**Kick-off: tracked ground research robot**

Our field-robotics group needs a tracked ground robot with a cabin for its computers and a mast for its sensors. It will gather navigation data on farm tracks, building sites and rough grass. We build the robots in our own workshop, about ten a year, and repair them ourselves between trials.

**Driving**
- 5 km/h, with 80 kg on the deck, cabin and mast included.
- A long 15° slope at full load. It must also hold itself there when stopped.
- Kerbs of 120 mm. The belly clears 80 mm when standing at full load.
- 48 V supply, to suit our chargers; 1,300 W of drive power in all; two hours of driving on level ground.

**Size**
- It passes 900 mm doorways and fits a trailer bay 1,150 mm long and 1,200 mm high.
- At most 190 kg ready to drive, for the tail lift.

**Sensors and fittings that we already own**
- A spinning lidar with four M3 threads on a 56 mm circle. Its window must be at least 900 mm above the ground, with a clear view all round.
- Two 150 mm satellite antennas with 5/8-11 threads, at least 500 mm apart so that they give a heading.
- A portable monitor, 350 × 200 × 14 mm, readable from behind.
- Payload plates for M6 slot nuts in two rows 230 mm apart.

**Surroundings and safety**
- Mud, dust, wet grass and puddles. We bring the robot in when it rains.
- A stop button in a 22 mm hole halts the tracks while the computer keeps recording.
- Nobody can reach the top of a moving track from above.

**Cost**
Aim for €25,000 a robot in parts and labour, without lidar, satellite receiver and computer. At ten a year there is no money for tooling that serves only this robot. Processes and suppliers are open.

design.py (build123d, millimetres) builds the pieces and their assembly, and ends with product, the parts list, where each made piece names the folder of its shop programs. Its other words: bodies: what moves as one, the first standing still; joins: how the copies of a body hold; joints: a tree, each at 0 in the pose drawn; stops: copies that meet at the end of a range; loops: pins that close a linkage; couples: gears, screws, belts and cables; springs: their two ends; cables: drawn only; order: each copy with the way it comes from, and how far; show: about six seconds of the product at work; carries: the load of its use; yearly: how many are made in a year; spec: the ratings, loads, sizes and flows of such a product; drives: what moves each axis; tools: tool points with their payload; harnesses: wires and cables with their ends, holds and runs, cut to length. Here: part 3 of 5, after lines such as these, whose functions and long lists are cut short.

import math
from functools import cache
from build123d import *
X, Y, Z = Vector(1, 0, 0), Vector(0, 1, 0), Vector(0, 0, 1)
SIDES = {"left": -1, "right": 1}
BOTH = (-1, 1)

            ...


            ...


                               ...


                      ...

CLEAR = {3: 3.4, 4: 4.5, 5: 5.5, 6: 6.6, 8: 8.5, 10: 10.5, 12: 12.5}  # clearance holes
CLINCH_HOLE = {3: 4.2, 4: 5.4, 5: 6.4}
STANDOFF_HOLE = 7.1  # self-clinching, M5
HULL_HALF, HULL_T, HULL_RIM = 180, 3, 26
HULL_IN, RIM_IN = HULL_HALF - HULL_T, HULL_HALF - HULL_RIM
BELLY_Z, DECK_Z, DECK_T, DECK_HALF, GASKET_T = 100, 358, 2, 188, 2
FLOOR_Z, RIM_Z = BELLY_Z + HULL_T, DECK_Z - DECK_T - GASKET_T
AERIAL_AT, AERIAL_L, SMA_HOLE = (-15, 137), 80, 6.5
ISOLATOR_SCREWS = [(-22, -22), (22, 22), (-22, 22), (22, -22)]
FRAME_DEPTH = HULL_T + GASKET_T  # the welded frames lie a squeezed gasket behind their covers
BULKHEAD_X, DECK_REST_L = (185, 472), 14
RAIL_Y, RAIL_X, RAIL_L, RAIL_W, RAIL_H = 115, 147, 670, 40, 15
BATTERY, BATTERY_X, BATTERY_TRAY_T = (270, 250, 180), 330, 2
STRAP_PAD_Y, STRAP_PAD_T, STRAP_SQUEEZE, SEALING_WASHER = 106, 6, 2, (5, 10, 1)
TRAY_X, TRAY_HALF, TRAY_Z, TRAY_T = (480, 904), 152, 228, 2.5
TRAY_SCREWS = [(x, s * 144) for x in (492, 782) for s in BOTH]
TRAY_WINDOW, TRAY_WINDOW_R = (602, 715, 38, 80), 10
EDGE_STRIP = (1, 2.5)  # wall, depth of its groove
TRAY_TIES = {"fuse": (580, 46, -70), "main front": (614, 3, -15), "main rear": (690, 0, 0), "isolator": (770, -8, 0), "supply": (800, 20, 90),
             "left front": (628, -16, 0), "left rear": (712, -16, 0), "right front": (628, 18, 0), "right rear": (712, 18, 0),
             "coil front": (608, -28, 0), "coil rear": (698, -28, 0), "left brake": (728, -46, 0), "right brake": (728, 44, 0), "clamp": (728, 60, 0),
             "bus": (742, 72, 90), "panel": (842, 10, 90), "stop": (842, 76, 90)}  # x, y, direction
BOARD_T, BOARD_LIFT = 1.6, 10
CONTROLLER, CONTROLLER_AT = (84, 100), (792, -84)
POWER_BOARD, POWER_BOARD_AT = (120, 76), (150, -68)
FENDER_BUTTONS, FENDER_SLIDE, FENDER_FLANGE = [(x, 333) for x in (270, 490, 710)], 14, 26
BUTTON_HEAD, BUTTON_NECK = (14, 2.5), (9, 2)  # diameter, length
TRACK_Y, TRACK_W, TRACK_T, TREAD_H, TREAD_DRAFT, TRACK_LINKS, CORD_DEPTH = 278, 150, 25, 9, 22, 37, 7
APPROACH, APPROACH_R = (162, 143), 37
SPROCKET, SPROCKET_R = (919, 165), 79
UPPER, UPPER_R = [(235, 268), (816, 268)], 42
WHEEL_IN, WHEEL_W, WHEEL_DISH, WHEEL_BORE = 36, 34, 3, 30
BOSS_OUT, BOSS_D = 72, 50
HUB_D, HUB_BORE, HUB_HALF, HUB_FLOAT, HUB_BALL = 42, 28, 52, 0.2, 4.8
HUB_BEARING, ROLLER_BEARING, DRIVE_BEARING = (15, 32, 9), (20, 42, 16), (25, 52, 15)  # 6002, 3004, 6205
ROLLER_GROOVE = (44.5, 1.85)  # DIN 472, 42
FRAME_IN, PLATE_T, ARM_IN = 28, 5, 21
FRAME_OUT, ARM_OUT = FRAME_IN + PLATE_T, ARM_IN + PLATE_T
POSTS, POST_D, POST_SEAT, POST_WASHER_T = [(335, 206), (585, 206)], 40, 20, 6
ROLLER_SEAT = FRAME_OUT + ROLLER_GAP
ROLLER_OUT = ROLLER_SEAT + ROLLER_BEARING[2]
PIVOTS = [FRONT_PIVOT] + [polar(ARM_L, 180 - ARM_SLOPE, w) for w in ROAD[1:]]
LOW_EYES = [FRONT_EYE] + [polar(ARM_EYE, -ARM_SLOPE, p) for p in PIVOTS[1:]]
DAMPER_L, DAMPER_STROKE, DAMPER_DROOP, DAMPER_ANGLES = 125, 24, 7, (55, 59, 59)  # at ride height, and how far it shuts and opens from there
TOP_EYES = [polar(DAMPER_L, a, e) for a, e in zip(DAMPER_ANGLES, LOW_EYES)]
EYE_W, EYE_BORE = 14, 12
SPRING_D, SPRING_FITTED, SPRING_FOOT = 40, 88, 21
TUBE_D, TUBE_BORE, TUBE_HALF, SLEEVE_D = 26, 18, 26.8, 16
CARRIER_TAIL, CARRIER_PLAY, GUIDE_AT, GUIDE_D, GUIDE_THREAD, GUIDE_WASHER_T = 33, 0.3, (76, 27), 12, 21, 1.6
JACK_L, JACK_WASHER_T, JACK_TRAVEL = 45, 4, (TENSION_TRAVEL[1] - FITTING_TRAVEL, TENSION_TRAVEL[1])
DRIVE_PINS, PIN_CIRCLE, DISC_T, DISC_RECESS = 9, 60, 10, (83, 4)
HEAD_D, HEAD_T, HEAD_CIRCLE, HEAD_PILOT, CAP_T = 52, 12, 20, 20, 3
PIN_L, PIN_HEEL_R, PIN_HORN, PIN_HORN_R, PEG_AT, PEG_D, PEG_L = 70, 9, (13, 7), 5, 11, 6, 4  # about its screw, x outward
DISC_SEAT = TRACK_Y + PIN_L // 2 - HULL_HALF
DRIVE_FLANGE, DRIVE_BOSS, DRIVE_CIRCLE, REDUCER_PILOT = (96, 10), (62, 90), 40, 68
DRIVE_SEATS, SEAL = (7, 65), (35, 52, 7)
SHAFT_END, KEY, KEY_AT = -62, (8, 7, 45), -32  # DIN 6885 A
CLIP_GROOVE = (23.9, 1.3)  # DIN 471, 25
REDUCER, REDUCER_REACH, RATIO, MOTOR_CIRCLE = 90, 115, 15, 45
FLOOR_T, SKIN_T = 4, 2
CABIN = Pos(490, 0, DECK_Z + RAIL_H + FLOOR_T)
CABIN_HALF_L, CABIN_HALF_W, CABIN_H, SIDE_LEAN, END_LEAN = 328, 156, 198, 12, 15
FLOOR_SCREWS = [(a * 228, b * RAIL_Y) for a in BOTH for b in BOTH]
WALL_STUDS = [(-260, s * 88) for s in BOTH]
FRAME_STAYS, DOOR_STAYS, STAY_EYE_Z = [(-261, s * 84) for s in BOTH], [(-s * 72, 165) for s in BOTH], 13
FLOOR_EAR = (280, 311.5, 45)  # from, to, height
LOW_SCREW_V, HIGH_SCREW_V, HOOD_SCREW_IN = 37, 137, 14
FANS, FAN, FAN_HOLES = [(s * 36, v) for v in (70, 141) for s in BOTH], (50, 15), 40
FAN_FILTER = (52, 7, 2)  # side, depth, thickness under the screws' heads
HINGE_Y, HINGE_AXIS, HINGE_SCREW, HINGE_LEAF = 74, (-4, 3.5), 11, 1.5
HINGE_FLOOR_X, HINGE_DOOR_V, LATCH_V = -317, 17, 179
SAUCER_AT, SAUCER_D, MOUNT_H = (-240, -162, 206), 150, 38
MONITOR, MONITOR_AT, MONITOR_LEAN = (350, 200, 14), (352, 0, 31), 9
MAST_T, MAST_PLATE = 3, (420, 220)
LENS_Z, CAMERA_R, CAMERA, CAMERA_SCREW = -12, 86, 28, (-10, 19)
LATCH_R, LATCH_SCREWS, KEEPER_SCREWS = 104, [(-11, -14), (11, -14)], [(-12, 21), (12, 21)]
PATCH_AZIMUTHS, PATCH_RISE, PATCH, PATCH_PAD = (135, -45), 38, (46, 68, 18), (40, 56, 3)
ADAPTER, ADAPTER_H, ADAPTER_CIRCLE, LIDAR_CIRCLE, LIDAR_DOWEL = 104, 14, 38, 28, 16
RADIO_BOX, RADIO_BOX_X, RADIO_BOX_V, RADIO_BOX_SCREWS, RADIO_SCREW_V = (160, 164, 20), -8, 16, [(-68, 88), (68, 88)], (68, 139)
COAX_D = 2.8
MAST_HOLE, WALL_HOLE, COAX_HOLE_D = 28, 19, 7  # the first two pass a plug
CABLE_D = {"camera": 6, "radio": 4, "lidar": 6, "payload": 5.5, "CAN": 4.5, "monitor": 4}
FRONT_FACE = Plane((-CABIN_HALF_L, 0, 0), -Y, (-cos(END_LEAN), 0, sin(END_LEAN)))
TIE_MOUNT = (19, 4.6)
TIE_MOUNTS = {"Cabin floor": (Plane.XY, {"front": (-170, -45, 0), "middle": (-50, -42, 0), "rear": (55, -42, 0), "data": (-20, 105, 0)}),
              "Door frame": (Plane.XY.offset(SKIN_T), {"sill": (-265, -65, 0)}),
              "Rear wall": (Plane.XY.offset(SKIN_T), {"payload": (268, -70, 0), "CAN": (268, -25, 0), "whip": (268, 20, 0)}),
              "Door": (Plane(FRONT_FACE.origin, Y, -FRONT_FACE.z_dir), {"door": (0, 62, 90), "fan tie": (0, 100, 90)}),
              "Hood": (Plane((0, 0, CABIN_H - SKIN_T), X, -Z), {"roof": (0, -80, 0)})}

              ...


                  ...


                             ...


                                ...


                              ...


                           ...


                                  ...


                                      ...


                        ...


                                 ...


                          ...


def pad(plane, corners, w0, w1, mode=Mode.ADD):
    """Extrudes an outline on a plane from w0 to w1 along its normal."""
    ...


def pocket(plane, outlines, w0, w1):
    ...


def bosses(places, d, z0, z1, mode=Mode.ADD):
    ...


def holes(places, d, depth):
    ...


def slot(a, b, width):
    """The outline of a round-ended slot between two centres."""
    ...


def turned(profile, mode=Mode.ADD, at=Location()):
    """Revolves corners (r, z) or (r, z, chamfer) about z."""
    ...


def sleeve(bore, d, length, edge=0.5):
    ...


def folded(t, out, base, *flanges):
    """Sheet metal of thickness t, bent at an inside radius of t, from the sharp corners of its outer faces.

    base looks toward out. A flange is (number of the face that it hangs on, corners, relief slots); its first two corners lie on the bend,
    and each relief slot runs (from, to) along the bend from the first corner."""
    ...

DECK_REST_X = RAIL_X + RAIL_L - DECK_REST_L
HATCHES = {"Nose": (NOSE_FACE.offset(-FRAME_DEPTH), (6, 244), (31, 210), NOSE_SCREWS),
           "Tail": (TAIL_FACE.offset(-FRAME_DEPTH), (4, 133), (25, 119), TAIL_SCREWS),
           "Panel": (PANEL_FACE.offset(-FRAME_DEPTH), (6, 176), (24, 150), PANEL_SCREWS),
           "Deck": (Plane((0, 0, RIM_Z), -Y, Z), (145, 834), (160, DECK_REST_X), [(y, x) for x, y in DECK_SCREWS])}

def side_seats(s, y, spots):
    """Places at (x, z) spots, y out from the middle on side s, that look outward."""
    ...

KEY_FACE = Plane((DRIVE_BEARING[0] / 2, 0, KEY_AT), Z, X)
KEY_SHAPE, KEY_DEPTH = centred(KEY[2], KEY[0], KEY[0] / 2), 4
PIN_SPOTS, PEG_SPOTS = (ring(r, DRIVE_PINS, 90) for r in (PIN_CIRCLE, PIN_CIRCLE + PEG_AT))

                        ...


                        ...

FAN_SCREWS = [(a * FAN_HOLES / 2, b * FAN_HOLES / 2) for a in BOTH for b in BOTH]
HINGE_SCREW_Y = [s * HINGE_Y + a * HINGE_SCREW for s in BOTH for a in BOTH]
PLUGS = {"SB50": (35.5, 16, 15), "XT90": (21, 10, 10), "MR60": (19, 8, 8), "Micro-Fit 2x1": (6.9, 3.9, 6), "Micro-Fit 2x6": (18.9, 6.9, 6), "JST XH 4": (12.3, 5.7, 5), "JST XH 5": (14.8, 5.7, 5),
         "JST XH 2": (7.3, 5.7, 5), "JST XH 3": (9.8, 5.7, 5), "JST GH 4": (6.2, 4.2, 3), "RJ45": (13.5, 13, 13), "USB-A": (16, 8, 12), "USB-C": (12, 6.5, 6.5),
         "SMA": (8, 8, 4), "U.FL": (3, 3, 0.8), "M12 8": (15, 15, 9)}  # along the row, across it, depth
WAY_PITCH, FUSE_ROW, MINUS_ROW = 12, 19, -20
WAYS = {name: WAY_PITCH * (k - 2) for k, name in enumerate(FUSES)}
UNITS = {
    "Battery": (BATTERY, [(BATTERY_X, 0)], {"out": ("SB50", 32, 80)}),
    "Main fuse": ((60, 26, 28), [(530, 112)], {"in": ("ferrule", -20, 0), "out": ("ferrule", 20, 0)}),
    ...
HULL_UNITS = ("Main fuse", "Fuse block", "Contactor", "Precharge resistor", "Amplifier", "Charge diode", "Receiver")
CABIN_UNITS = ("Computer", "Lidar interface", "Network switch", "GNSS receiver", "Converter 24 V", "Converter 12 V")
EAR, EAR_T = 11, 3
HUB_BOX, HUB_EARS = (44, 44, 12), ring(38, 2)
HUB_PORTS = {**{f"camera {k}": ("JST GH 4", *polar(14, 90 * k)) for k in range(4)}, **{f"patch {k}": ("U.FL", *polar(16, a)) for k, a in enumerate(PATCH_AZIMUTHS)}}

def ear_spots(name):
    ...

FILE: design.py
def unit_screws(*names): return [(x + u, y + v) for name in names for x, y in UNITS[name][1] for u, v in ear_spots(name)]
def board_holes(size, at=(0, 0)): return [(at[0] + a * (size[0] / 2 - 4.5), at[1] + b * (size[1] / 2 - 4.5)) for a in BOTH for b in BOTH]


def sockets(plane, ports):
    for kind, u, v in ports:
        if kind in PLUGS:
            row, wide, depth = PLUGS[kind]
            pocket(plane, [box_corners(u - wide / 2 - 0.2, u + wide / 2 + 0.2, v - row / 2 - 0.2, v + row / 2 + 0.2)], -depth, 0)
            pad(plane, box_corners(u - 0.6, u + 0.6, v - row / 4, v + row / 4), -depth, -depth / 8)  # contacts


def unit(name, fins=0):
    (l, w, h), _, ports = UNITS[name]
    with BuildPart() as part:
        pad(Plane.XY, centred(l, w, 3), 0, h)
        pad(Plane.XY, centred(l + 2 * EAR, w, 3), 0, EAR_T)
        holes(seats(level(EAR_T), ear_spots(name)), CLEAR[4], EAR_T)
        sockets(level(h), ports.values())
        if fins:
            pocket(level(h), [box_corners(u - 1.5, u + 1.5, -w / 2, w / 2) for u in range(3 - 3 * fins, 3 * fins, 6)], -8, 0)
    return part.part


def make_main_fuse(): return unit("Main fuse")
def make_precharge_resistor(): return unit("Precharge resistor", 3)
def make_brake_chopper(): return unit("Brake chopper")
def make_charge_diode(): return unit("Charge diode")
def make_contactor(): return unit("Contactor")
def make_amplifier(): return unit("Amplifier", 7)
def make_receiver(): return unit("Receiver")
def make_computer(): return unit("Computer", 12)
def make_lidar_interface(): return unit("Lidar interface")
def make_network_switch(): return unit("Network switch")
def make_gnss_receiver(): return unit("GNSS receiver")
def make_converter_24_v(): return unit("Converter 24 V", 5)
def make_converter_12_v(): return unit("Converter 12 V", 4)


def make_fuse_block():
    """Its fuses stand in a row at the rear, within reach of the switch panel's hatch."""
    case, height = unit("Fuse block"), UNITS["Fuse block"][0][2]
    with BuildPart() as part:
        add(case)
        for v in WAYS.values():
            pad(Plane((FUSE_ROW, v, height)), centred(19, 5, 1), 0, 9)
    return part.part


def make_battery():
    with BuildPart() as part:
        pad(Plane.XY, centred(*BATTERY[:2]), 0, BATTERY[2])
        fillet(part.edges(), 4)
        top = BATTERY[2]  # its carrying handle
        pad(Plane.YZ, [(s * y, top + z, r) for s in BOTH for y, z, r in ((70, 42, 14), (70, 0, 0), (58, 0, 0), (58, 30, 6))[::s]], -11, 11)
        sockets(level(BATTERY[2]), UNITS["Battery"][2].values())
    return part.part


def board(size):
    with BuildPart() as part:
        pad(Plane.XY, centred(*size), 0, BOARD_T)
        holes(seats(level(BOARD_T), board_holes(size)), 3.2, BOARD_T)
    return part.part


def make_controller_board(): return board(CONTROLLER)
def make_power_board(): return board(POWER_BOARD)


def make_electronics_tray():
    top, (x0, x1, y0, y1) = level(TRAY_T), TRAY_WINDOW
    with BuildPart() as part:
        pad(Plane.XY, box_corners(*TRAY_X, -TRAY_HALF, TRAY_HALF, 5), 0, TRAY_T)
        pocket(Plane.XY, [box_corners(x0, x1, s * y0, s * y1, TRAY_WINDOW_R) for s in BOTH], 0, TRAY_T)  # motor leads
        pocket(Plane.XY, [slot(*(polar(a * 2, turn, polar(s * 4.5, turn + 90, (x, y))) for a in BOTH), 3) for x, y, turn in TRAY_TIES.values() for s in BOTH], 0, TRAY_T)  # tie bridges
        holes(seats(top, TRAY_SCREWS), CLEAR[5], TRAY_T)
        holes(seats(top, unit_screws(*HULL_UNITS)), CLINCH_HOLE[4], TRAY_T)
        holes(seats(top, board_holes(CONTROLLER, CONTROLLER_AT)), CLINCH_HOLE[3], TRAY_T)
    return part.part


def make_edge_strip():
    """Keeps the leads off three cut edges of a window in the tray; the amplifier stands along the fourth"""
    (x0, x1, y0, y1), (wall, lip) = TRAY_WINDOW, EDGE_STRIP
    length, width, top = x1 - x0, y1 - y0, TRAY_T + wall

    def window(grown): return centred(length + 2 * grown, width + 2 * grown, TRAY_WINDOW_R + grown)
    with BuildPart() as part:
        pad(Plane.XY, window(lip), -wall, 0)
        pad(Plane.XY, window(0), 0, TRAY_T)
        pad(Plane.XY, window(lip), TRAY_T, top)
        pocket(Plane.XY, [window(-wall)], -wall, top)
        pocket(Plane.XY, [box_corners(-length, length, width / 2 - TRAY_WINDOW_R, width)], -wall, top)
    return part.part


FLOOR_STUDS = unit_screws(*CABIN_UNITS) + [(a * x, y) for x, y in WALL_STUDS for a in BOTH]


def make_cabin_floor():
    """Four ears take the hood's lower screws, and with them the mast's overturning load."""
    x0, x1, high = FLOOR_EAR
    ears = [(0, [(a * x, s * half_width(z, -2 * SKIN_T), z, r) for x, z, r in ((x0, -FLOOR_T, 0), (x1, -FLOOR_T, 0), (x1, high, 4), (x0, high, 4))]) for a in BOTH for s in BOTH]
    with BuildPart() as part:
        folded(FLOOR_T, -Z, lifted(level(-FLOOR_T), centred(2 * CABIN_HALF_L - 2, 2 * half_width(-FLOOR_T, -2 * SKIN_T), 4)), *ears)
        pocket(Plane.XY, [box_corners(16 - x0, x0 - 16, s * (CABIN_HALF_W - 6), s * (CABIN_HALF_W + 6), 2) for s in BOTH], -FLOOR_T, 0)  # clears the panes
        holes([p * Pos(0, 0, -2 * SKIN_T) for end in BOTH for p in hood_seats(end, LOW_SCREW_V)], CLINCH_HOLE[4], FLOOR_T)
        holes(seats(Plane.XY, FLOOR_SCREWS), CLEAR[6], FLOOR_T)
        holes(seats(Plane.XY, FLOOR_STUDS), 4, FLOOR_T)
        holes(seats(Plane.XY, [(HINGE_FLOOR_X, y) for y in HINGE_SCREW_Y]), 3, FLOOR_T)
        holes(seats(Plane.XY, board_holes(POWER_BOARD, POWER_BOARD_AT)), CLINCH_HOLE[3], FLOOR_T)
    return part.part


# ======== Bought drive and suspension units

MOTOR_FACE = Plane((REDUCER_REACH, 0, -REDUCER / 2), -Z, -X)  # on the reducer: z along the motor's shaft, x toward the robot's middle
MOTOR_LEADS = {"phases": (40, -118), "brake": (40, -150), "encoder": (35, -180)}


CROWN_WHEEL = [(20, -80), (20, -32.7), (40, -32.7), (40, -22), (20, -22), (20, 2)]
PINION = [(18, 6), (18, REDUCER_REACH - 46), (12, REDUCER_REACH - 46), (12, REDUCER_REACH - 20.4)]


def running_room(profile, middle):
    """The hollow in which a shaft of this profile turns, with end play either side of its middle."""
    room = [(r + 0.1, z + math.copysign(0.1, z - middle)) for r, z in profile]
    return [(0, room[0][1]), *room, (0, room[-1][1])]


def make_reducer_case():
    with BuildPart() as part:
        pad(Plane.XY, centred(REDUCER, REDUCER, 8), -REDUCER, 0)
        turned([(0, 0), (REDUCER_PILOT / 2 - 0.02, 0), (REDUCER_PILOT / 2 - 0.02, 6.5, 0.7), (0, 6.5)])
        bosses([MOTOR_FACE.location], 78, 0, REDUCER_REACH - 40)
        pad(MOTOR_FACE, centred(80, 80, 5), 0, 16)
        turned(running_room(CROWN_WHEEL, -27), Mode.SUBTRACT)
        turned(running_room(PINION, 20), Mode.SUBTRACT, MOTOR_FACE.location)
        holes([Pos(0, 0, 6.5)], 33, 5)
        bosses([MOTOR_FACE.location], 26, 0, 6, Mode.SUBTRACT)
        bosses([MOTOR_FACE.location], 70.04, 0, 4, Mode.SUBTRACT)
        holes(seats(Plane.XY, ring(DRIVE_CIRCLE, 4, 45)), 6, 15)
        bosses(seats(MOTOR_FACE, ring(MOTOR_CIRCLE, 4, 45)), 5, 0, 13, Mode.SUBTRACT)
    return part.part


def make_reducer_output():
    with BuildPart() as part:
        turned([(12.5, -80), *CROWN_WHEEL, (12.5, 2, 0.7)])
        pocket(Plane.XY, [box_corners(0, 15.8, -KEY[0] / 2, KEY[0] / 2)], -80, 2)
    return part.part


def make_reducer_input():
    with BuildPart() as part:
        turned([(9.5, 6, 0.5), *PINION, (0, PINION[-1][1]), (0, 37), (9.5, 37)])
        pocket(Plane.XY, [box_corners(0, 12.3, -3, 3)], 6, 37)
    return part.part


ROTOR = [(0, -185), (6, -185), (6, -128), (22, -128), (22, -22), (9.5, -22), (9.5, 35, 0.7), (0, 35)]


def make_motor_stator():
    """80 mm servo flange: pilot 70, bolt circle 90; brake and encoder on the tail."""
    with BuildPart() as part:
        pad(Plane.XY, centred(80, 80, 5), -10, 0)
        pad(Plane.XY, ring(40 / cos(22.5), 8, 22.5), -168, -10)
        bosses([Pos()], 70, -192, 3)
        turned([(c[0] and c[0] + 0.1, c[1] + (0.5 if c[1] > -50 else -0.5)) for c in ROTOR], Mode.SUBTRACT)
        holes(seats(Plane.XY, ring(MOTOR_CIRCLE, 4, 45)), CLEAR[5], 10)
    return part.part


def make_motor_rotor():
    with BuildPart() as part:
        turned(ROTOR)
        pad(Plane.XY, box_corners(0, 12, -3, 3), 9, 33)
    return part.part


def make_drive_key():
    with BuildPart() as part:
        pad(Plane.XY, KEY_SHAPE, -KEY_DEPTH, KEY[1] - KEY_DEPTH)
    return part.part


def plain_ring(bore, d, length):
    with BuildPart() as part:
        turned([(bore / 2, 0), (d / 2, 0), (d / 2, length), (bore / 2, length)])
    return part.part


def inner_ring(bore, d, width): return plain_ring(bore, bore + 0.32 * (d - bore), width)
def outer_ring(bore, d, width): return sleeve(bore + 0.32 * (d - bore) + 0.5, d, width, 0.3)
def make_roller_bearing_inner(): return inner_ring(*ROLLER_BEARING)
def make_roller_bearing_outer(): return outer_ring(*ROLLER_BEARING)
def make_drive_bearing_inner(): return inner_ring(*DRIVE_BEARING)
def make_drive_bearing_outer(): return outer_ring(*DRIVE_BEARING)


def hub_race(blank, ball_d, mode):
    """The seals and the row of balls, a chamfered band, are one with the outer ring"""
    pitch, middle, r = sum(HUB_BEARING[:2]) / 4, HUB_BEARING[2] / 2, ball_d / 2
    with BuildPart() as part:
        add(blank)
        turned(box_corners(pitch - r, pitch + r, middle - r, middle + r, r / 2), mode)
    return part.part


def make_hub_bearing_inner(): return hub_race(inner_ring(*HUB_BEARING), HUB_BALL + 0.2, Mode.SUBTRACT)
def make_hub_bearing_outer(): return hub_race(outer_ring(*HUB_BEARING), HUB_BALL, Mode.ADD)


def make_shaft_seal():
    r0, r1, w = SEAL[0] / 2, SEAL[1] / 2, SEAL[2]
    with BuildPart() as part:
        turned([(r1, 0, 0.5), (r1, w), (r0 + 1, w), (r0, 2), (r0, 1), (r0 + 2, 1), (r0 + 3, w - 2), (r1 - 2, w - 2), (r1 - 2, 0)])
    return part.part


def make_circlip():
    with BuildPart() as part:
        turned([(CLIP_GROOVE[0] / 2, 0), (15, 0), (15, 1.2), (CLIP_GROOVE[0] / 2, 1.2)])
        pocket(Plane.XY, [box_corners(0, 16, -1.5, 1.5)], 0, 1.2)
    return part.part


def make_roller_circlip():
    with BuildPart() as part:
        turned([(18.2, 0), (ROLLER_GROOVE[0] / 2, 0), (ROLLER_GROOVE[0] / 2, 1.75), (18.2, 1.75)])
        pocket(Plane.XY, [box_corners(0, 24, -5, 5)], 0, 1.75)
    return part.part


def make_pivot_bush():
    with BuildPart() as part:
        turned([(SLEEVE_D / 2 + 0.02, -16), (TUBE_BORE / 2 + 0.03, -16, 0.4), (TUBE_BORE / 2 + 0.03, 0), (12, 0), (12, 1), (SLEEVE_D / 2 + 0.02, 1)])
    return part.part


def damper_eye(z):
    eye = [seat((0, 0, z), Y)]
    bosses(eye, 22, -EYE_W / 2, EYE_W / 2)
    bosses(eye, EYE_BORE, -EYE_W, EYE_W, Mode.SUBTRACT)


DAMPER_BUMP, SEAT_THREAD, SEAT_T = 33, 26, 6
DAMPER_GLAND, SPRING_TOP = DAMPER_BUMP + DAMPER_STROKE, SPRING_FOOT + SPRING_FITTED
DAMPER_PISTON = DAMPER_GLAND + 4 + DAMPER_DROOP


def make_damper_rod():
    """From the lower eye: the thread for the spring's seat, the bump stop, the rod and its piston."""
    with BuildPart() as part:
        turned([(0, 8), (6.5, 8), (6.5, 12), (SEAT_THREAD / 2, 12, 0.6), (SEAT_THREAD / 2, SPRING_FOOT + 3), (11, SPRING_FOOT + 3), (9, DAMPER_BUMP), (5, DAMPER_BUMP),
                (5, DAMPER_PISTON), (10, DAMPER_PISTON), (10, DAMPER_PISTON + 10), (0, DAMPER_PISTON + 10)])
        damper_eye(0)
    return part.part


def make_damper_body():
    with BuildPart() as part:
        turned([(5.05, DAMPER_GLAND), (13, DAMPER_GLAND, 1), (13, SPRING_TOP), (SPRING_D / 2, SPRING_TOP), (SPRING_D / 2, DAMPER_L - 12, 1),
                (6.5, DAMPER_L - 12), (6.5, DAMPER_L - 8), (0, DAMPER_L - 8), (0, SPRING_TOP), (10.05, SPRING_TOP), (10.05, DAMPER_GLAND + 4), (5.05, DAMPER_GLAND + 4)])
        damper_eye(DAMPER_L)
    return part.part


def make_spring_seat():
    with BuildPart() as part:
        turned([(SEAT_THREAD / 2, -SEAT_T), (SPRING_D / 2, -SEAT_T, 1), (SPRING_D / 2, 0), (SEAT_THREAD / 2, 0)])
        holes(seats(Plane.XY, ring(SPRING_D / 2, 4, 45)), 4, SEAT_T)  # for a hook spanner
    return part.part


# ======== Bought fittings, sensors and controls

def make_stop_switch():
    with BuildPart() as part:
        turned([(0, -34), (10, -34), (10, -16), (11, -16), (11, 0), (15, 0), (15, 6, 1), (6.1, 6), (6.1, -10), (0, -10)])
    return part.part


STOP_TRAVEL = 4


def make_stop_button():
    with BuildPart() as part:
        turned([(0, -5), (6, -5), (6, 6 + STOP_TRAVEL), (18, 6 + STOP_TRAVEL), (18, 18, 2), (10, 21), (0, 22)])
    return part.part


def make_stop_nut(): return nut(22, 28, 5)


def make_isolator():
    with BuildPart() as part:
        pad(Plane.XY, centred(56, 56, 6), 0, 4)
        bosses([Pos()], 42, -32, 0)
        holes([Pos(0, 0, 4)], 10.2, 16)
        holes(seats(level(4), ISOLATOR_SCREWS), CLEAR[4], 4)
    return part.part


def make_isolator_knob():
    with BuildPart() as part:
        turned([(0, -12), (5, -12), (5, 4.3), (21, 4.3), (21, 10, 1.5), (0, 10)])
        pad(Plane.XY, centred(10, 38, 3), 10, 22)
    return part.part


def panel_socket():
    """M12 of IEC 61076-2; contacts and coding key are left undrawn"""
    with BuildPart() as part:
        turned([(0, -15), (8, -15, 0.6), (8, 0), (10.5, 0), (10.5, 3), (6, 3), (6, 12, 0.6), (0, 12)])
    return part.part


PLUG_L = 40


def panel_plug():
    with BuildPart() as part:
        turned([(6, 3), (9, 3, 0.6), (9, 15, 0.6), (7.5, 15), (7.5, 30), (4.5, PLUG_L), (0, PLUG_L), (0, 13), (6, 13)])
    return part.part


def make_charge_socket(): return panel_socket()
def make_can_socket(): return panel_socket()
def make_payload_socket(): return panel_socket()
def make_can_plug(): return panel_plug()
def make_payload_plug(): return panel_plug()

def make_socket_cap():
    with BuildPart() as part:
        turned([(6, 3), (9, 3), (9, 16, 1), (0, 16), (0, 13), (6, 13)])
    return part.part


def make_slot_nut():
    with BuildPart() as part:
        pad(Plane.YZ, [(-7.8, -6), (7.8, -6), (7.8, 0), (3.9, 0), (3.9, 2), (-3.9, 2), (-3.9, 0), (-7.8, 0)], -10, 10)
        holes([Pos(0, 0, 2)], 6, 8)
    return part.part


HINGE_AT = point(FRONT_FACE, 0, *HINGE_AXIS)


def make_hinge_foot():
    pin, low = [seat(HINGE_AT, Y)], -FLOOR_T - HINGE_LEAF
    with BuildPart() as part:
        pad(Plane.XY, box_corners(HINGE_AT.X, HINGE_FLOOR_X + 6, -18, 18), low, -FLOOR_T)
        bosses(pin, 5.4, -18, 18)
        bosses(pin, 7, -8, 8, Mode.SUBTRACT)
        bosses(pin, 2.4, -8, 8)
        holes(seats(level(-FLOOR_T), [(HINGE_FLOOR_X, a * HINGE_SCREW) for a in BOTH]), CLEAR[3], HINGE_LEAF)
    return part.part


def make_hinge_leaf():
    pin, root = [seat(HINGE_AT, Y)], HINGE_AXIS[0]
    with BuildPart() as part:
        pad(FRONT_FACE, [(s * u, v, r) for s in BOTH for u, v, r in ((7.9, root, 0), (7.9, 0, 0), (18, 0, 0), (18, HINGE_DOOR_V + 5, 3))[::s]], SKIN_T, SKIN_T + HINGE_LEAF)
        bosses(pin, 5.4, -7.9, 7.9)
        bosses(pin, 2.5, -8, 8, Mode.SUBTRACT)
        holes(seats(FRONT_FACE, [(a * HINGE_SCREW, HINGE_DOOR_V) for a in BOTH], SKIN_T + HINGE_LEAF), CLEAR[3], HINGE_LEAF)
    return part.part


def make_latch_barrel():
    with BuildPart() as part:
        turned([(3.5, -8.9), (6, -8.9), (6, SKIN_T), (10, SKIN_T), (10, 6, 1.5), (3.5, 6)])
    return part.part


def make_latch_wing():
    with BuildPart() as part:
        turned([(0, -9), (3.4, -9), (3.4, 6), (7, 6), (7, 11, 1), (0, 11)])
        pad(Plane.YZ, [(-6, 10), (6, 10), (17, 14, 3), (17, 22, 3), (-17, 22, 3), (-17, 14, 3)], -2.5, 2.5)
        pad(Plane.XY, centred(4.6, 4.6), -11, -9)
        bosses([Pos()], 3, -11, -3, Mode.SUBTRACT)
    return part.part


def make_latch_cam():
    with BuildPart() as part:
        pad(Plane.YZ, [(-6, -11), (19, -11), (19, -SKIN_T), (14, -SKIN_T), (14, -9), (-6, -9)], -6, 6)
        pocket(Plane.XZ, [[(s * 2, -SKIN_T), (s * 6, -SKIN_T), (s * 6, -SKIN_T - 1.5)] for s in BOTH], -19, -14)  # ramps that draw the door shut
        pocket(Plane.XY, [centred(4.7, 4.7)], -11, -9)
    return part.part


def make_stay_eye():
    eye = [seat((0, 0, STAY_EYE_Z), Y)]
    with BuildPart() as part:
        bosses([Pos()], 9, 0, 6.5)
        bosses(eye, 18, -2, 2)
        bosses(eye, 10, -2, 2, Mode.SUBTRACT)
        bosses([Pos()], 4, 0, 6.5, Mode.SUBTRACT)
    return part.part


def make_fan():
    """The impeller is drawn in one with the frame; it blows toward the strut, into the cabin"""
    side, depth = FAN
    with BuildPart() as part:
        pad(Plane.XY, centred(side, side, 4), 0, depth)
        holes([Pos(0, 0, depth)], side - 3, depth)
        bosses([Pos()], 22, 1, depth)
        for k in range(7):
            pad(Plane((0, 0, 0), polar(1, 360 * k / 7 + 90), polar(1, 360 * k / 7)), [(-5, 2), (-3.8, 2), (5, 11), (3.8, 11)], 8, 22)
        pad(Plane.XY, centred(side - 1, 3), depth - 2, depth)
        holes(seats(level(depth), FAN_SCREWS), 3.3, depth)
    return part.part


def make_fan_filter():
    """Frame, foam mat and clip-on cover are drawn as one piece, with wells for the screws that the cover hides"""
    side, depth, flange = FAN_FILTER
    with BuildPart() as part:
        pad(Plane.XY, centred(side, side, 4), 0, depth)
        holes(seats(level(depth), FAN_SCREWS), 9, depth - flange)
        holes(seats(level(flange), FAN_SCREWS), CLEAR[4], flange)
        pocket(level(depth), [box_corners(u - 2.5, u + 2.5, -21, 21, 1) for u in (-10.5, -3.5, 3.5, 10.5)], -2, 0)
    return part.part


def grommet(bore, hole, sheet, neck=0):
    lip, barb = (hole / 2 + min(most, hole / share) for most, share in ((2.5, 5), (1.2, 10)))
    cone = [(hole / 2 - 2, 2), (bore / 2 + 1.5, 2 + neck)] if neck else []
    with BuildPart() as part:
        turned([(bore / 2, -sheet - 2, 0.5), (barb, -sheet - 2, 1), (barb, -sheet), (hole / 2, -sheet), (hole / 2, 0), (lip, 0), (lip, 2, 1), *cone, (bore / 2, 2 + neck, 0.5)])
    return part.part


def make_tie_mount():
    side, height = TIE_MOUNT
    with BuildPart() as part:
        pad(Plane.XY, centred(side, side, 2), 0, 1.4)
        pad(Plane.XY, centred(11, 5), 1.4, height)
        pocket(Plane.XY, [centred(5, 5)], 1.4, height - 1.2)
    return part.part


def make_mast_grommet(): return grommet(22, MAST_HOLE, MAST_T)
def make_coax_grommet(): return grommet(COAX_D, COAX_HOLE_D, SKIN_T)


# Split glands: each opens at a slit, goes round its cable once the plug is through, and is pushed into the hole, which shuts it tight on the jacket
def make_roof_gland_4(): return grommet(CABLE_D["radio"], MAST_HOLE, MAST_T, 4)
def make_roof_gland_6(): return grommet(CABLE_D["lidar"], MAST_HOLE, MAST_T, 4)
def make_wall_gland_4(): return grommet(CABLE_D["monitor"], WALL_HOLE, SKIN_T)
def make_wall_gland_4_5(): return grommet(CABLE_D["CAN"], WALL_HOLE, SKIN_T)
def make_wall_gland_5_5(): return grommet(CABLE_D["payload"], WALL_HOLE, SKIN_T)


MONITOR_PORT = ("USB-C", 20, 112)


def make_monitor():
    w, h, d = MONITOR
    with BuildPart() as part:
        pad(Plane.XY, box_corners(-w / 2, w / 2, 0, h, 6), 0, d)
        fillet(part.edges().filter_by(Plane.XY), 2.5)
        pocket(Plane.XY, [box_corners(8 - w / 2, w / 2 - 8, 12, h - 8)], d - 1.5, d)
        sockets(Plane((0, 0, 0), -X, -Z), [(MONITOR_PORT[0], -MONITOR_PORT[1], MONITOR_PORT[2])])
    return part.part


def make_monitor_glass():
    w, h, d = MONITOR
    with BuildPart() as part:
        pad(Plane.XY, box_corners(8 - w / 2, w / 2 - 8, 12, h - 8), d - 1.5, d - 0.4)
    return part.part


SAUCER_JACK = (42, -12)


def make_saucer_antenna():
    r = SAUCER_D / 2
    with BuildPart() as part:
        with BuildSketch(Plane.XZ):
            with BuildLine():
                Polyline((0, 33), (0, 0), (18, 0), (20, 5), (r - 4, 11), (r, 13), (r, 15))
                TangentArc((0, 33), (r, 15), tangent=(1, 0))
            make_face()
        revolve(axis=Axis.Z)
        bosses([Pos(SAUCER_JACK)], 15, -4, 10)
        bosses([Pos(SAUCER_JACK)], 8.4, -4, 0, Mode.SUBTRACT)
        bosses([Pos()], 15.875, 0, 22, Mode.SUBTRACT)  # 5/8-11 UNC
    return part.part


def make_antenna_bolt(): return hex_bolt(15.875, 57.15, 23.8, 9.9)


def make_whip_antenna():
    """On an SMA bulkhead; its two knuckles take it out under the monitor."""
    knee = Vector(0, -sin(END_LEAN + 3), cos(END_LEAN + 3)) * 52 + Z * 8
    with BuildPart() as part:
        turned([(0, -9), (3.175, -9), (3.175, 0), (4.8, 0), (4.8, 12, 1), (0, 12)])
        bosses([seat(Z * 8, knee - Z * 8)], 6, 0, 56)
        bosses([Pos(knee)], 2.6, 0, 160)
    return part.part


def make_receiver_aerial():
    """A rubber dipole on a sealed SMA bulkhead"""
    with BuildPart() as part:
        turned([(0, -9), (3.175, -9), (3.175, 0), (5, 0), (5, 22), (3.5, AERIAL_L, 1), (0, AERIAL_L)])
    return part.part


def make_whip_nut(): return nut(6.35, 8, 2)


RADIO_PORT = ("RJ45", 0, RADIO_BOX_V + 27)


def make_radio():
    depth = RADIO_BOX[2] - 2
    with BuildPart() as part:
        pad(Plane.XY, box_corners(-52, 52, RADIO_BOX_V + 12, RADIO_BOX_V + 140, 6), 2.4, depth)
        holes([Pos(0, v, depth) for v in RADIO_SCREW_V], 3, 8)
        sockets(Plane((0, 0, 2.4), -X, -Z), [RADIO_PORT])
    return part.part


CAMERA_DEPTH = 18


def make_camera():
    """About its front face, with the lens along z."""
    foot = -CAMERA / 2
    with BuildPart() as part:
        pad(Plane.XY, centred(CAMERA, CAMERA), -CAMERA_DEPTH, 0)
        pad(Plane.XY, box_corners(-23, 23, foot, foot + 3), -15, -5)
        turned([(0, 0), (7.2, 0), (7.2, 19.5, 0.5), (5, 19.5), (4.5, 18.5), (0, 19.2)])
        holes([seat((s * CAMERA_SCREW[1], foot + 3, CAMERA_SCREW[0]), Y) for s in BOTH], 3.2, 3)
    return part.part


def make_camera_hub():
    l, w, h = HUB_BOX
    with BuildPart() as part:
        pad(Plane.XY, centred(l, w, 3), 0, h)
        pad(Plane.XY, centred(88, 14, 3), 0, EAR_T)
        holes(seats(level(EAR_T), HUB_EARS), CLEAR[4], EAR_T)
        sockets(level(h), HUB_PORTS.values())
    return part.part


def make_patch_antenna():
    w, l, h = PATCH
    with BuildPart() as part:
        pad(Plane.XY, box_corners(-w / 2, w / 2, PATCH_PAD[1] / 2 - l, PATCH_PAD[1] / 2, 6), 0, h)
        fillet(part.edges().group_by(Axis.Z)[-1], 4)
    return part.part


def make_head_latch():
    """Base, lever and spring bail are drawn shut, as one piece"""
    with BuildPart() as part:
        pad(Plane.XY, box_corners(-15, 15, -20, -8, 3), 0, 1)
        pad(Plane.XY, [(-7, -4, 2), (7, -4, 2), (7, -24), (5, -26), (5, -35, 4), (-5, -35, 4), (-5, -26), (-7, -24)], 1, 6)
        holes([Pos(0, -30, 6)], 4, 5)
        pad(Plane.XY, [(s * u, v, r) for s in BOTH for u, v, r in ((10, 14, 2), (10, -9, 0), (6, -9, 0), (6, -7, 0), (8, -7, 0), (8, 12, 0))[::-s]], 3, 5)  # the bail
        holes(seats(level(1), LATCH_SCREWS), 2.4, 1)
    return part.part


def make_latch_keeper():
    with BuildPart() as part:
        pad(Plane.XY, box_corners(-16, 16, 17, 25, 2), 0, 1)
        pad(Plane.YZ, [(10, 0), (18, 0), (18, 1), (12, 1), (12, 6.5), (10, 6.5)], -7.9, 7.9)
        holes(seats(level(1), KEEPER_SCREWS), 2.4, 1)
    return part.part


LIDAR_WINDOW, LIDAR_H, LIDAR_PORT_Z, LIDAR_PLUG_END = (30, 61), 82, 21, 78


def make_lidar():
    low, high = LIDAR_WINDOW
    with BuildPart() as part:
        turned([(0, 0), (44, 0), (41, low), (35, low), (35, high), (40, high), (40, LIDAR_H, 2), (0, LIDAR_H)])
        for z0, z1, r in ((3, low - 3, 38), (high + 3, LIDAR_H, 33)):  # cooling fins
            pocket(Plane.XY, [[polar(r, a - 3), polar(50, a - 3), polar(50, a + 3), polar(r, a + 3)] for a in range(0, 360, 15)], z0, z1)
        bosses(seats(level(LIDAR_H), ring(29, 4, 45)), 2.5, 0, 6)
        bosses(seats(level(LIDAR_H), ring(29, 4, 45)), 4.5, 6, 9)
        bosses([seat((0, 0, LIDAR_PORT_Z), X)], 16, 36, 45)
        bosses([seat((0, 0, LIDAR_PORT_Z), X)], 12, 45, 53)
        bosses(seats(Plane.XY, ring(LIDAR_CIRCLE, 4, 45)), 3, 0, 7, Mode.SUBTRACT)
        bosses(seats(Plane.XY, ring(LIDAR_DOWEL, 2)), 3.05, 0, 5, Mode.SUBTRACT)
    return part.part


def make_lidar_window(): return plain_ring(70, 77, LIDAR_WINDOW[1] - LIDAR_WINDOW[0])


def make_lidar_plug():
    with BuildPart() as part:
        turned([(6, 45), (8.5, 45), (8.5, 58, 0.6), (7.5, 58), (7.5, 70), (5, LIDAR_PLUG_END), (0, LIDAR_PLUG_END), (0, 54), (6, 54)])
    return part.part


# ======== Fasteners

HEXAGON = {4: 7, 8: 13, 10: 16, 12: 18, 16: 24}


def hexagon(af): return ring(af / 2 / cos(30), 6)
def shank(d, length): return [(0, -length), (d / 2, -length, min(0.12 * d, 0.6)), (d / 2, 0)]


def socket_screw(d, length, head, key):
    with BuildPart() as part:
        turned(shank(d, length) + head + [(0, head[-1][1])])
        pocket(level(head[-1][1]), [hexagon(key)], -0.55 * head[-1][1], 0)
    return part.part


def cap_screw(d, length):
    r = {3: 5.5, 4: 7, 5: 8.5, 6: 10}[d] / 2
    return socket_screw(d, length, [(r, 0), (r, d, d / 10)], 0.8 * d)


def button_screw(d, length):
    r, h = min(1.9 * d, 10.5) / 2, 0.55 * d
    return socket_screw(d, length, [(r, 0), (r, 0.15 * h), (0.9 * r, 0.4 * h), (0.45 * r, h)], 0.6 * d)


def countersunk_screw(d, length):
    with BuildPart() as part:
        turned(shank(d, length)[:2] + [(d / 2, -0.62 * d), (1.12 * d, 0), (0, 0)])
        pocket(Plane.XY, [hexagon(0.6 * d)], -0.36 * d, 0)
    return part.part


def tapping_screw(d, length):
    with BuildPart() as part:
        turned([(0, -length), (0.1 * d, -length), (d / 2, 0.8 * d - length), (d / 2, 0), (0.95 * d, 0), (0.95 * d, 0.48 * d), (0.62 * d, 0.83 * d), (0, 0.83 * d)])
        pocket(level(0.83 * d), [centred(d, 0.2 * d), centred(0.2 * d, d)], -0.45 * d, 0)
    return part.part


def hex_bolt(d, length, af=None, height=None):
    with BuildPart() as part:
        turned(shank(d, length) + [(0, 0)])
        pad(Plane.XY, hexagon(af or HEXAGON[d]), 0, height or {8: 5.3, 10: 6.4}[d])
    return part.part


def nut(d, af, height, collar=0):
    with BuildPart() as part:
        pad(Plane.XY, hexagon(af), 0, height)
        if collar:
            turned([(0, height), (0.47 * af, height), (0.4 * af, height + collar), (0, height + collar)])
        holes([Pos(0, 0, height + collar)], d, height + collar)
    return part.part


def clinch_nut(d, body, height):
    with BuildPart() as part:
        turned([(d / 2, -0.9), (CLINCH_HOLE[d] / 2, -0.9), (CLINCH_HOLE[d] / 2, 0), (body / 2, 0), (body / 2, height), (d / 2, height)])
    return part.part


def pin(d, length):
    with BuildPart() as part:
        turned([(0, 0), (d / 2, 0), (d / 2, length, 0.3), (0, length)])
    return part.part


def make_lock_nut_m4(): return nut(4, HEXAGON[4], 3.2, 1.8)
def make_lock_nut_m8(): return nut(8, HEXAGON[8], 6.8, 2.4)
def make_lock_nut_m10(): return nut(10, HEXAGON[10], 8.4, 3)
def make_lock_nut_m12(): return nut(12, HEXAGON[12], 10.8, 3.6)
def make_lock_nut_m16(): return nut(16, HEXAGON[16], 14.8, 4.8)
def make_thin_nut_m10(): return nut(10, HEXAGON[10], 5)
def make_latch_nut(): return nut(12, HEXAGON[12], 6)
def make_thin_nut_m16(): return nut(16, HEXAGON[16], 8)
def make_clinch_nut_m3(): return clinch_nut(3, 6.3, 1.5)
def make_clinch_nut_m4(): return clinch_nut(4, 7.9, 2)
def make_clinch_nut_m5(): return clinch_nut(5, 8.7, 2)
def make_post_washer(): return plain_ring(13, 30, POST_WASHER_T)
def make_standoff(): return plain_ring(3, CLINCH_HOLE[3], BOARD_LIFT)
def make_cover_standoff(): return plain_ring(5, STANDOFF_HOLE, FRAME_DEPTH)
def make_jack_washer(): return plain_ring(10.5, 25, JACK_WASHER_T)
def make_sealing_washer(): return plain_ring(*SEALING_WASHER)  # steel ring and rubber lip as one
def make_clamp_washer(): return plain_ring(8.4, 16, GUIDE_WASHER_T)
def make_stay_stud(): return pin(4, 8)
def make_bridge_stud(): return pin(4, 12)
def make_floor_stud(): return pin(4, 15)
def make_dowel(): return pin(3, 10)


def make_insert():
    with BuildPart() as part:
        turned([(2, -8), (2.5, -8), (2.5, 0), (2, 0)])
    return part.part


def make_button_screw_m3x5(): return button_screw(3, 5)
def make_button_screw_m3x6(): return button_screw(3, 6)
def make_button_screw_m4x10(): return button_screw(4, 10)
def make_button_screw_m4x12(): return button_screw(4, 12)
def make_button_screw_m4x16(): return button_screw(4, 16)
def make_button_screw_m4x8(): return button_screw(4, 8)
def make_button_screw_m5x10(): return button_screw(5, 10)
def make_button_screw_m5x8(): return button_screw(5, 8)
def make_button_screw_m6x12(): return button_screw(6, 12)
def make_cap_screw_m3x12(): return cap_screw(3, 12)
def make_cap_screw_m4x10(): return cap_screw(4, 10)
def make_cap_screw_m5x10(): return cap_screw(5, 10)
def make_cap_screw_m5x20(): return cap_screw(5, 20)
def make_cap_screw_m6x20(): return cap_screw(6, 20)
def make_cap_screw_m6x25(): return cap_screw(6, 25)
def make_countersunk_screw_m10x90(): return countersunk_screw(10, 90)
def make_hex_bolt_m10x45(): return hex_bolt(10, JACK_L)
def make_hex_bolt_m10x80(): return hex_bolt(10, 80)
def make_hex_bolt_m8x25(): return hex_bolt(8, 25)
def make_hex_bolt_m8x65(): return hex_bolt(8, 65)
def make_hex_bolt_m8x80(): return hex_bolt(8, 80)
def make_tapping_screw_2_2x6_5(): return tapping_screw(2.2, 6.5)
def make_tapping_screw_2_9x9_5(): return tapping_screw(2.9, 9.5)
def make_tapping_screw_3_5x13(): return tapping_screw(3.5, 13)
def make_tapping_screw_3_5x9_5(): return tapping_screw(3.5, 9.5)
def make_tapping_screw_4_2x13(): return tapping_screw(4.2, 13)


# ======== Assembly: every copy is placed at the step that fits it
# Machine screws without a lock nut take medium threadlocker, which also seals those that pass the hull's skin.
# Fender buttons, rails and mast plate are bedded in sealant, and the panel's fittings on their own seal rings: neither is drawn
# Posts, roller shafts and their collars bear on bare steel, masked when the tub is coated, and their spigots are sealed with retaining compound.
# Clinch nuts, studs and standoffs lock into the sheet by their undercut collars, and are drawn and joined as plain press fits
# Torques in N m: M5 in standoffs 3, M6 (12.9) 15, M8 22, M10 40, M12 40 (65 on the studs in the hull, with nuts of class 05), M16 60.

PLACES, BODIES, TIES, GLANDS = {}, {"hull": []}, {}, {}
JOINS, JOINTS, STOPS, LOOPS, COUPLES, SPRINGS, CORDS, DRIVES = ([] for _ in range(8))


def copy_of(piece, place, body):
    PLACES.setdefault(piece, []).append(place)
    name = f"{piece}-{len(PLACES[piece])}"
    BODIES.setdefault(body, []).append(name)
    return name


def join(names, other, how): JOINS.extend([name, other, how] for name in ([names] if isinstance(names, str) else names))
def joint(name, kind, on, at, axis, **more): JOINTS.append({"name": name, "type": kind, "on": on, "moves": name, "at": at, "axis": axis, **more})


class Bench:
    """A run of assembly steps: the main line, or a group that is built aside."""

    def __init__(self, name=None, body="hull"):
        self.name, self.body, self.steps = name, body, []

    def step(self, names, way, travel, more):
        self.steps.append({"put": list(names), **(more or {"from": [round(c, 4) for c in way], "travel": travel})})

    def put(self, piece, place, way=None, travel=40, body=None, **more):
        """One copy; it comes along its own z unless a way is given."""
        name = copy_of(piece, place, body or self.body)
        self.step([name], way or way_of(place), travel, more)
        return name

    def each(self, piece, places, way=None, travel=25, body=None, then=()):
        """Several copies; then: further moves, where the way out turns a corner."""
        if then:
            names = [copy_of(piece, place, body or self.body) for place in places]
            self.step(names, None, 0, {"path": [[round(c, 3) for c in move] for move in (way_of(places[0]) * travel, *then)]})
            return names
        names = []
        for place in places:
            names.append(self.put(piece, place, way, travel, body))
            if len(names) > 1 and self.steps[-2]["from"] == self.steps[-1]["from"]:
                self.steps.pop()
                self.steps[-1]["put"].append(names[-1])
        return names

    def unit(self, parts, way, travel=40):
        """The parts (piece, place, body) of one bought unit."""
        names = [copy_of(*part) for part in parts]
        self.step(names, way, travel, {})
        return names

    def mount(self, group, way=None, travel=60, **more):
        self.steps.append({"group": group.name, "steps": group.steps})
        self.step(["@" + group.name], way, travel, more)

    def clinch(self, d, places, sheet):
        join(self.each(f"Clinch nut M{d}", places, travel=4), sheet, "press")

    def stick_mounts(self, on, places):
        mounts = self.each("Tie mount", places.values())
        join(mounts, on, "glue")
        TIES.update(zip(places, zip(mounts, places.values())))

    def tie_mounts(self, sheet):
        face, spots = TIE_MOUNTS[sheet.rpartition("-")[0]]
        self.stick_mounts(sheet, {name: CABIN * face.location * Pos(u, v) * Rot(0, 0, turn) for name, (u, v, turn) in spots.items()})

    def bearing(self, kind, place, shaft, housing, shaft_body, housing_body, way=None, travel=60):
        inner, outer = self.unit([(f"{kind} bearing inner", place, shaft_body), (f"{kind} bearing outer", place, housing_body)], way or way_of(place), travel)
        join(outer, housing, "press")
        if shaft:
            join(inner, shaft, "press")
        return inner


def framed(piece, *hatches):
    """A hull sheet with the standoffs of its hatches pressed in."""
    bench = Bench(piece.lower())
    sheet = bench.put(piece, Pos())
    for face, _, _, spots in map(HATCHES.get, hatches):
        join(bench.each("Cover standoff", seats(face, spots, -HULL_T), -face.z_dir, 8), sheet, "press")
    return bench, sheet


def weld_hull(line):
    """MIG; the seams of the outer skin run unbroken, so the tub is tight but for its hatches."""
    def weld_side(side, s):
        bench = Bench(f"{side} hull side")
        sheet = bench.put("Hull side", elevation(s * HULL_HALF + HULL_T * (s < 0)).location)
        bench.clinch(5, behind(side_seats(s, HULL_HALF, FENDER_BUTTONS), HULL_T), sheet)
        line.mount(bench, Y * s)
        return sheet
    bench, belly = framed("Belly", "Nose")
    join(bench.each("Floor stud", seats(level(BELLY_Z), unit_screws("Brake chopper")), -Z), belly, "press")
    line.mount(bench, Z)
    join(line.put("Battery tray", Pos(BATTERY_X, 0, FLOOR_Z)), belly, "weld")
    sheets = [weld_side("left", -1)]
    bulkheads = line.each("Bulkhead", [Pos(x, 0, 0) for x in BULKHEAD_X], Y, 400)
    bench, frame = framed("Hull frame", "Deck", "Panel", "Tail")
    join(bench.each("Deck rest", [Pos(DECK_REST_X, s * RAIL_Y, RIM_Z) for s in BOTH]), frame, "weld")
    line.mount(bench, Z, 260)
    join([frame, *bulkheads], belly, "weld")
    join(bulkheads, frame, "weld")
    sheets.append(weld_side("right", 1))
    for (side, s), sheet in zip(SIDES.items(), sheets):
        spots = [seat((x, s * HULL_IN, 0), Y * -s, X * s) for x, _ in POSTS + UPPER]
        ribs = line.each("Side rib", spots[:-1], travel=30, then=[Z * 260])
        stub = line.each("Short rib", spots[-1:], travel=30, then=[X * -40, Z * 160])
        bench = Bench(f"{side} ledge")
        ledge = bench.put("Tray ledge", Pos(0, 0, TRAY_Z - HULL_T / 2) * Rot(180 * (s < 0), 0, 0))
        bench.clinch(5, behind(seats(level(TRAY_Z), [(x, y) for x, y in TRAY_SCREWS if y * s > 0]), HULL_T), ledge)
        line.mount(bench, path=[[0, -s * 45, 0], [0, 0, 150]])
        join([belly, frame, ledge, *bulkheads, *ribs, *stub], sheet, "weld")
        join(ribs, belly, "weld")
        join(stub, ledge, "weld")
    for s in BOTH:  # once the tub is coated
        line.each("Fender button", behind(side_seats(s, HULL_HALF, FENDER_BUTTONS), -BUTTON_HEAD[1] - BUTTON_NECK[1]), Y * s)
        line.each("Button screw M5x10", side_seats(s, HULL_HALF + BUTTON_HEAD[1] + BUTTON_NECK[1], FENDER_BUTTONS))


def fit_gasket(line, name): line.put(f"{name} gasket", HATCHES[name][0].location)


def fit_drive(line, side, s):
    wheel, rotor, out = f"{side} track", f"{side} motor", Y * s
    at = seat((SPROCKET[0], s * HULL_HALF, SPROCKET[1]), out, -X)
    case_at = at * Pos(0, 0, -HULL_T)
    motor_at = case_at * MOTOR_FACE.location
    gearmotor = Bench(f"{side} gearmotor")
    _, output, pinion = gearmotor.unit([("Reducer case", case_at, "hull"), ("Reducer output", case_at, wheel), ("Reducer input", motor_at, rotor)], Z)
    stator, armature = gearmotor.unit([("Motor stator", motor_at, "hull"), ("Motor rotor", motor_at, rotor)], -X)
    gearmotor.each("Cap screw M5x20", behind(seats(Plane(motor_at), ring(MOTOR_CIRCLE, 4, 45)), 10))
    line.mount(gearmotor, path=[[0, -s * 50, 0], [0, 0, 7], [400, 0, 0]])

    spindle = Bench(f"{side} spindle")
    housing = spindle.put("Drive housing", at)
    outer = spindle.bearing("Drive", at * Pos(0, 0, DRIVE_SEATS[1]), None, housing, wheel, "hull")
    join(spindle.put("Shaft seal", at * Pos(0, 0, DRIVE_BOSS[1] - SEAL[2])), housing, "press")
    shaft = spindle.put("Drive shaft", at, travel=170, body=wheel)
    join(outer, shaft, "press")
    spindle.bearing("Drive", at * Pos(0, 0, DRIVE_SEATS[0]), shaft, housing, wheel, "hull", -out, 100)
    join(spindle.put("Circlip", at * Pos(0, 0, DRIVE_SEATS[0] - 1.2), -out, 80, wheel), shaft, "snap")
    join(spindle.put("Drive key", at * KEY_FACE.location, body=wheel), shaft, "press")
    line.put("Drive gasket", at)
    line.mount(spindle, out, 80)
    line.each("Cap screw M6x25", seats(Plane(at), ring(DRIVE_CIRCLE, 4, 45), DRIVE_FLANGE[1]), travel=30)

    joint(wheel, "hinge", "hull", at.position + out * DISC_SEAT, -Y)
    joint(rotor, "hinge", "hull", motor_at.position, X)
    COUPLES.append({"follows": rotor, "drive": wheel, "ratio": s * RATIO, "between": [pinion, output], "unit": True})
    # 650 W at 2340 rpm is 2.65 N m, threefold for a short time; through 15:1 at 95 %, and 156 rpm for 5 km/h
    DRIVES.append({"joint": wheel, "by": [stator, armature], "rated": 38, "peak": 110, "speed": 936, "brake": True})


def fit_track(line, side, s):
    """The sprocket is built up round the track's lugs, and both slide on from the side while the outer wheels are off and the idler is drawn back."""
    wheel, out = f"{side} track", Y * s
    face = Plane((SPROCKET[0], s * (HULL_HALF + DISC_SEAT), SPROCKET[1]), X * -s, out)
    sprocket = Bench(f"{side} sprocket", wheel)
    sprocket.put("Inner sprocket disc", face.offset(-PIN_L - DISC_T).location)
    sprocket.each("Drive pin", [face.location * Pos(*spot, -PIN_L) * Rot(0, 0, bearing_of((0, 0), spot)) for spot in PIN_SPOTS])
    track = sprocket.put("Track", Pos(0, s * TRACK_Y, 0), out, TRACK_W, "hull")
    disc = sprocket.put("Outer sprocket disc", face.location, travel=50)
    sprocket.each("Countersunk screw M10x90", seats(face, PIN_SPOTS, DISC_T), travel=130)
    line.mount(sprocket, out, 190)
    line.put("Sprocket cap", face.offset(DISC_T - DISC_RECESS[1]).location, body=wheel)
    line.each("Cap screw M6x20", seats(face, ring(HEAD_CIRCLE, 6, 30), DISC_T - DISC_RECESS[1] + CAP_T), travel=60, body=wheel)
    return track, disc


def track_seat(s, spot, v=0, way=1, turn=0):
    """A place on the axis through (x, z), v to the right of the track's middle (to the left for way -1), that looks that way."""
    return seat((spot[0], s * TRACK_Y + way * v, spot[1]), Y * way, (cos(turn), 0, sin(turn)))


def plate_place(s, spot, v, way, turn=0):
    """For a plate that is sketched in (x, z), with its inner face v from the track's middle."""
    return track_seat(s, spot, v if way < 0 else -v - PLATE_T, -1, turn)


def fit_wheel(bench, s, spot, way, piece, name):
    pressed = Bench(f"{name} {'ab'[way > 0]}", name)
    disc = pressed.put(piece, track_seat(s, spot, WHEEL_IN, way))
    join(pressed.put("Wheel boss", track_seat(s, spot, HUB_HALF, way)), disc, "press")
    bench.mount(pressed, Y * way)
    bench.put("Lock nut M12", track_seat(s, spot, BOSS_OUT, way), body=name)
    return disc


def fit_axle(bench, s, spot, hub, piece, name):
    """Bearings and a live axle in a hub, with the inner wheel of its pair."""
    floor = HUB_HALF - HUB_BEARING[2]
    first = bench.bearing("Hub", track_seat(s, spot, floor, -1), None, hub, name, bench.body)
    axle = bench.put("Axle", track_seat(s, spot), travel=150, body=name)
    join(first, axle, "press")
    bench.bearing("Hub", track_seat(s, spot, floor), axle, hub, name, bench.body)
    fit_wheel(bench, s, spot, -s, piece, name)
    joint(name, "hinge", bench.body, track_seat(s, spot).position, -Y)


def fit_roller(bench, s, spot, way, piece, inner, name, out, travel, on="hull"):
    """A roller with its bearing and circlip, slid onto a fixed shaft."""
    roller = Bench(name + " set", name)
    disc = roller.put(piece, track_seat(s, spot, inner, way))
    roller.bearing("Roller", track_seat(s, spot, ROLLER_SEAT, way), None, disc, on, name)
    join(roller.put("Roller circlip", track_seat(s, spot, ROLLER_OUT, way)), disc, "snap")
    bench.mount(roller, out, travel)
    joint(name, "hinge", on, track_seat(s, spot, inner, way).position, -Y)
    return disc


def fit_approach_roller(bench, side, s, way):
    """It stands 6 off the track, and turns only when an obstacle or the arm's swing brings the track onto it."""
    arm = f"{side} arm 1"
    bench.put("Approach collar", track_seat(s, APPROACH, ARM_OUT, way), travel=70, body=arm)
    fit_roller(bench, s, APPROACH, way, "Approach roller", WHEEL_IN, f"{side} {'outer' if way == s else 'inner'} approach roller", Y * way, 70, arm)
    bench.put("Approach cap", track_seat(s, APPROACH, ROLLER_OUT, way), body=arm)
    bench.put("Lock nut M12", track_seat(s, APPROACH, BOSS_OUT, way), body=arm)


def bolt_through(bench, s, spot, half, d, length, body="hull", then=()):
    bolt = bench.put(f"Hex bolt M{d}x{length}", track_seat(s, spot, half, s), travel=length + 5, body=body)
    bench.each(f"Lock nut M{d}", [track_seat(s, spot, half, -s)], travel=18, body=body, then=then)
    return bolt


def arm_range(k):
    """How far arm k swings from ride height until its damper is open, and until it is shut."""
    lever, span = math.dist(PIVOTS[k], LOW_EYES[k]), math.dist(PIVOTS[k], TOP_EYES[k])
    ride, *ends = (math.degrees(math.acos((lever ** 2 + span ** 2 - l ** 2) / (2 * lever * span))) for l in (DAMPER_L, DAMPER_L + DAMPER_DROOP, DAMPER_L - DAMPER_STROKE))
    return [math.trunc((ride - end) * 100) / 100 for end in ends]
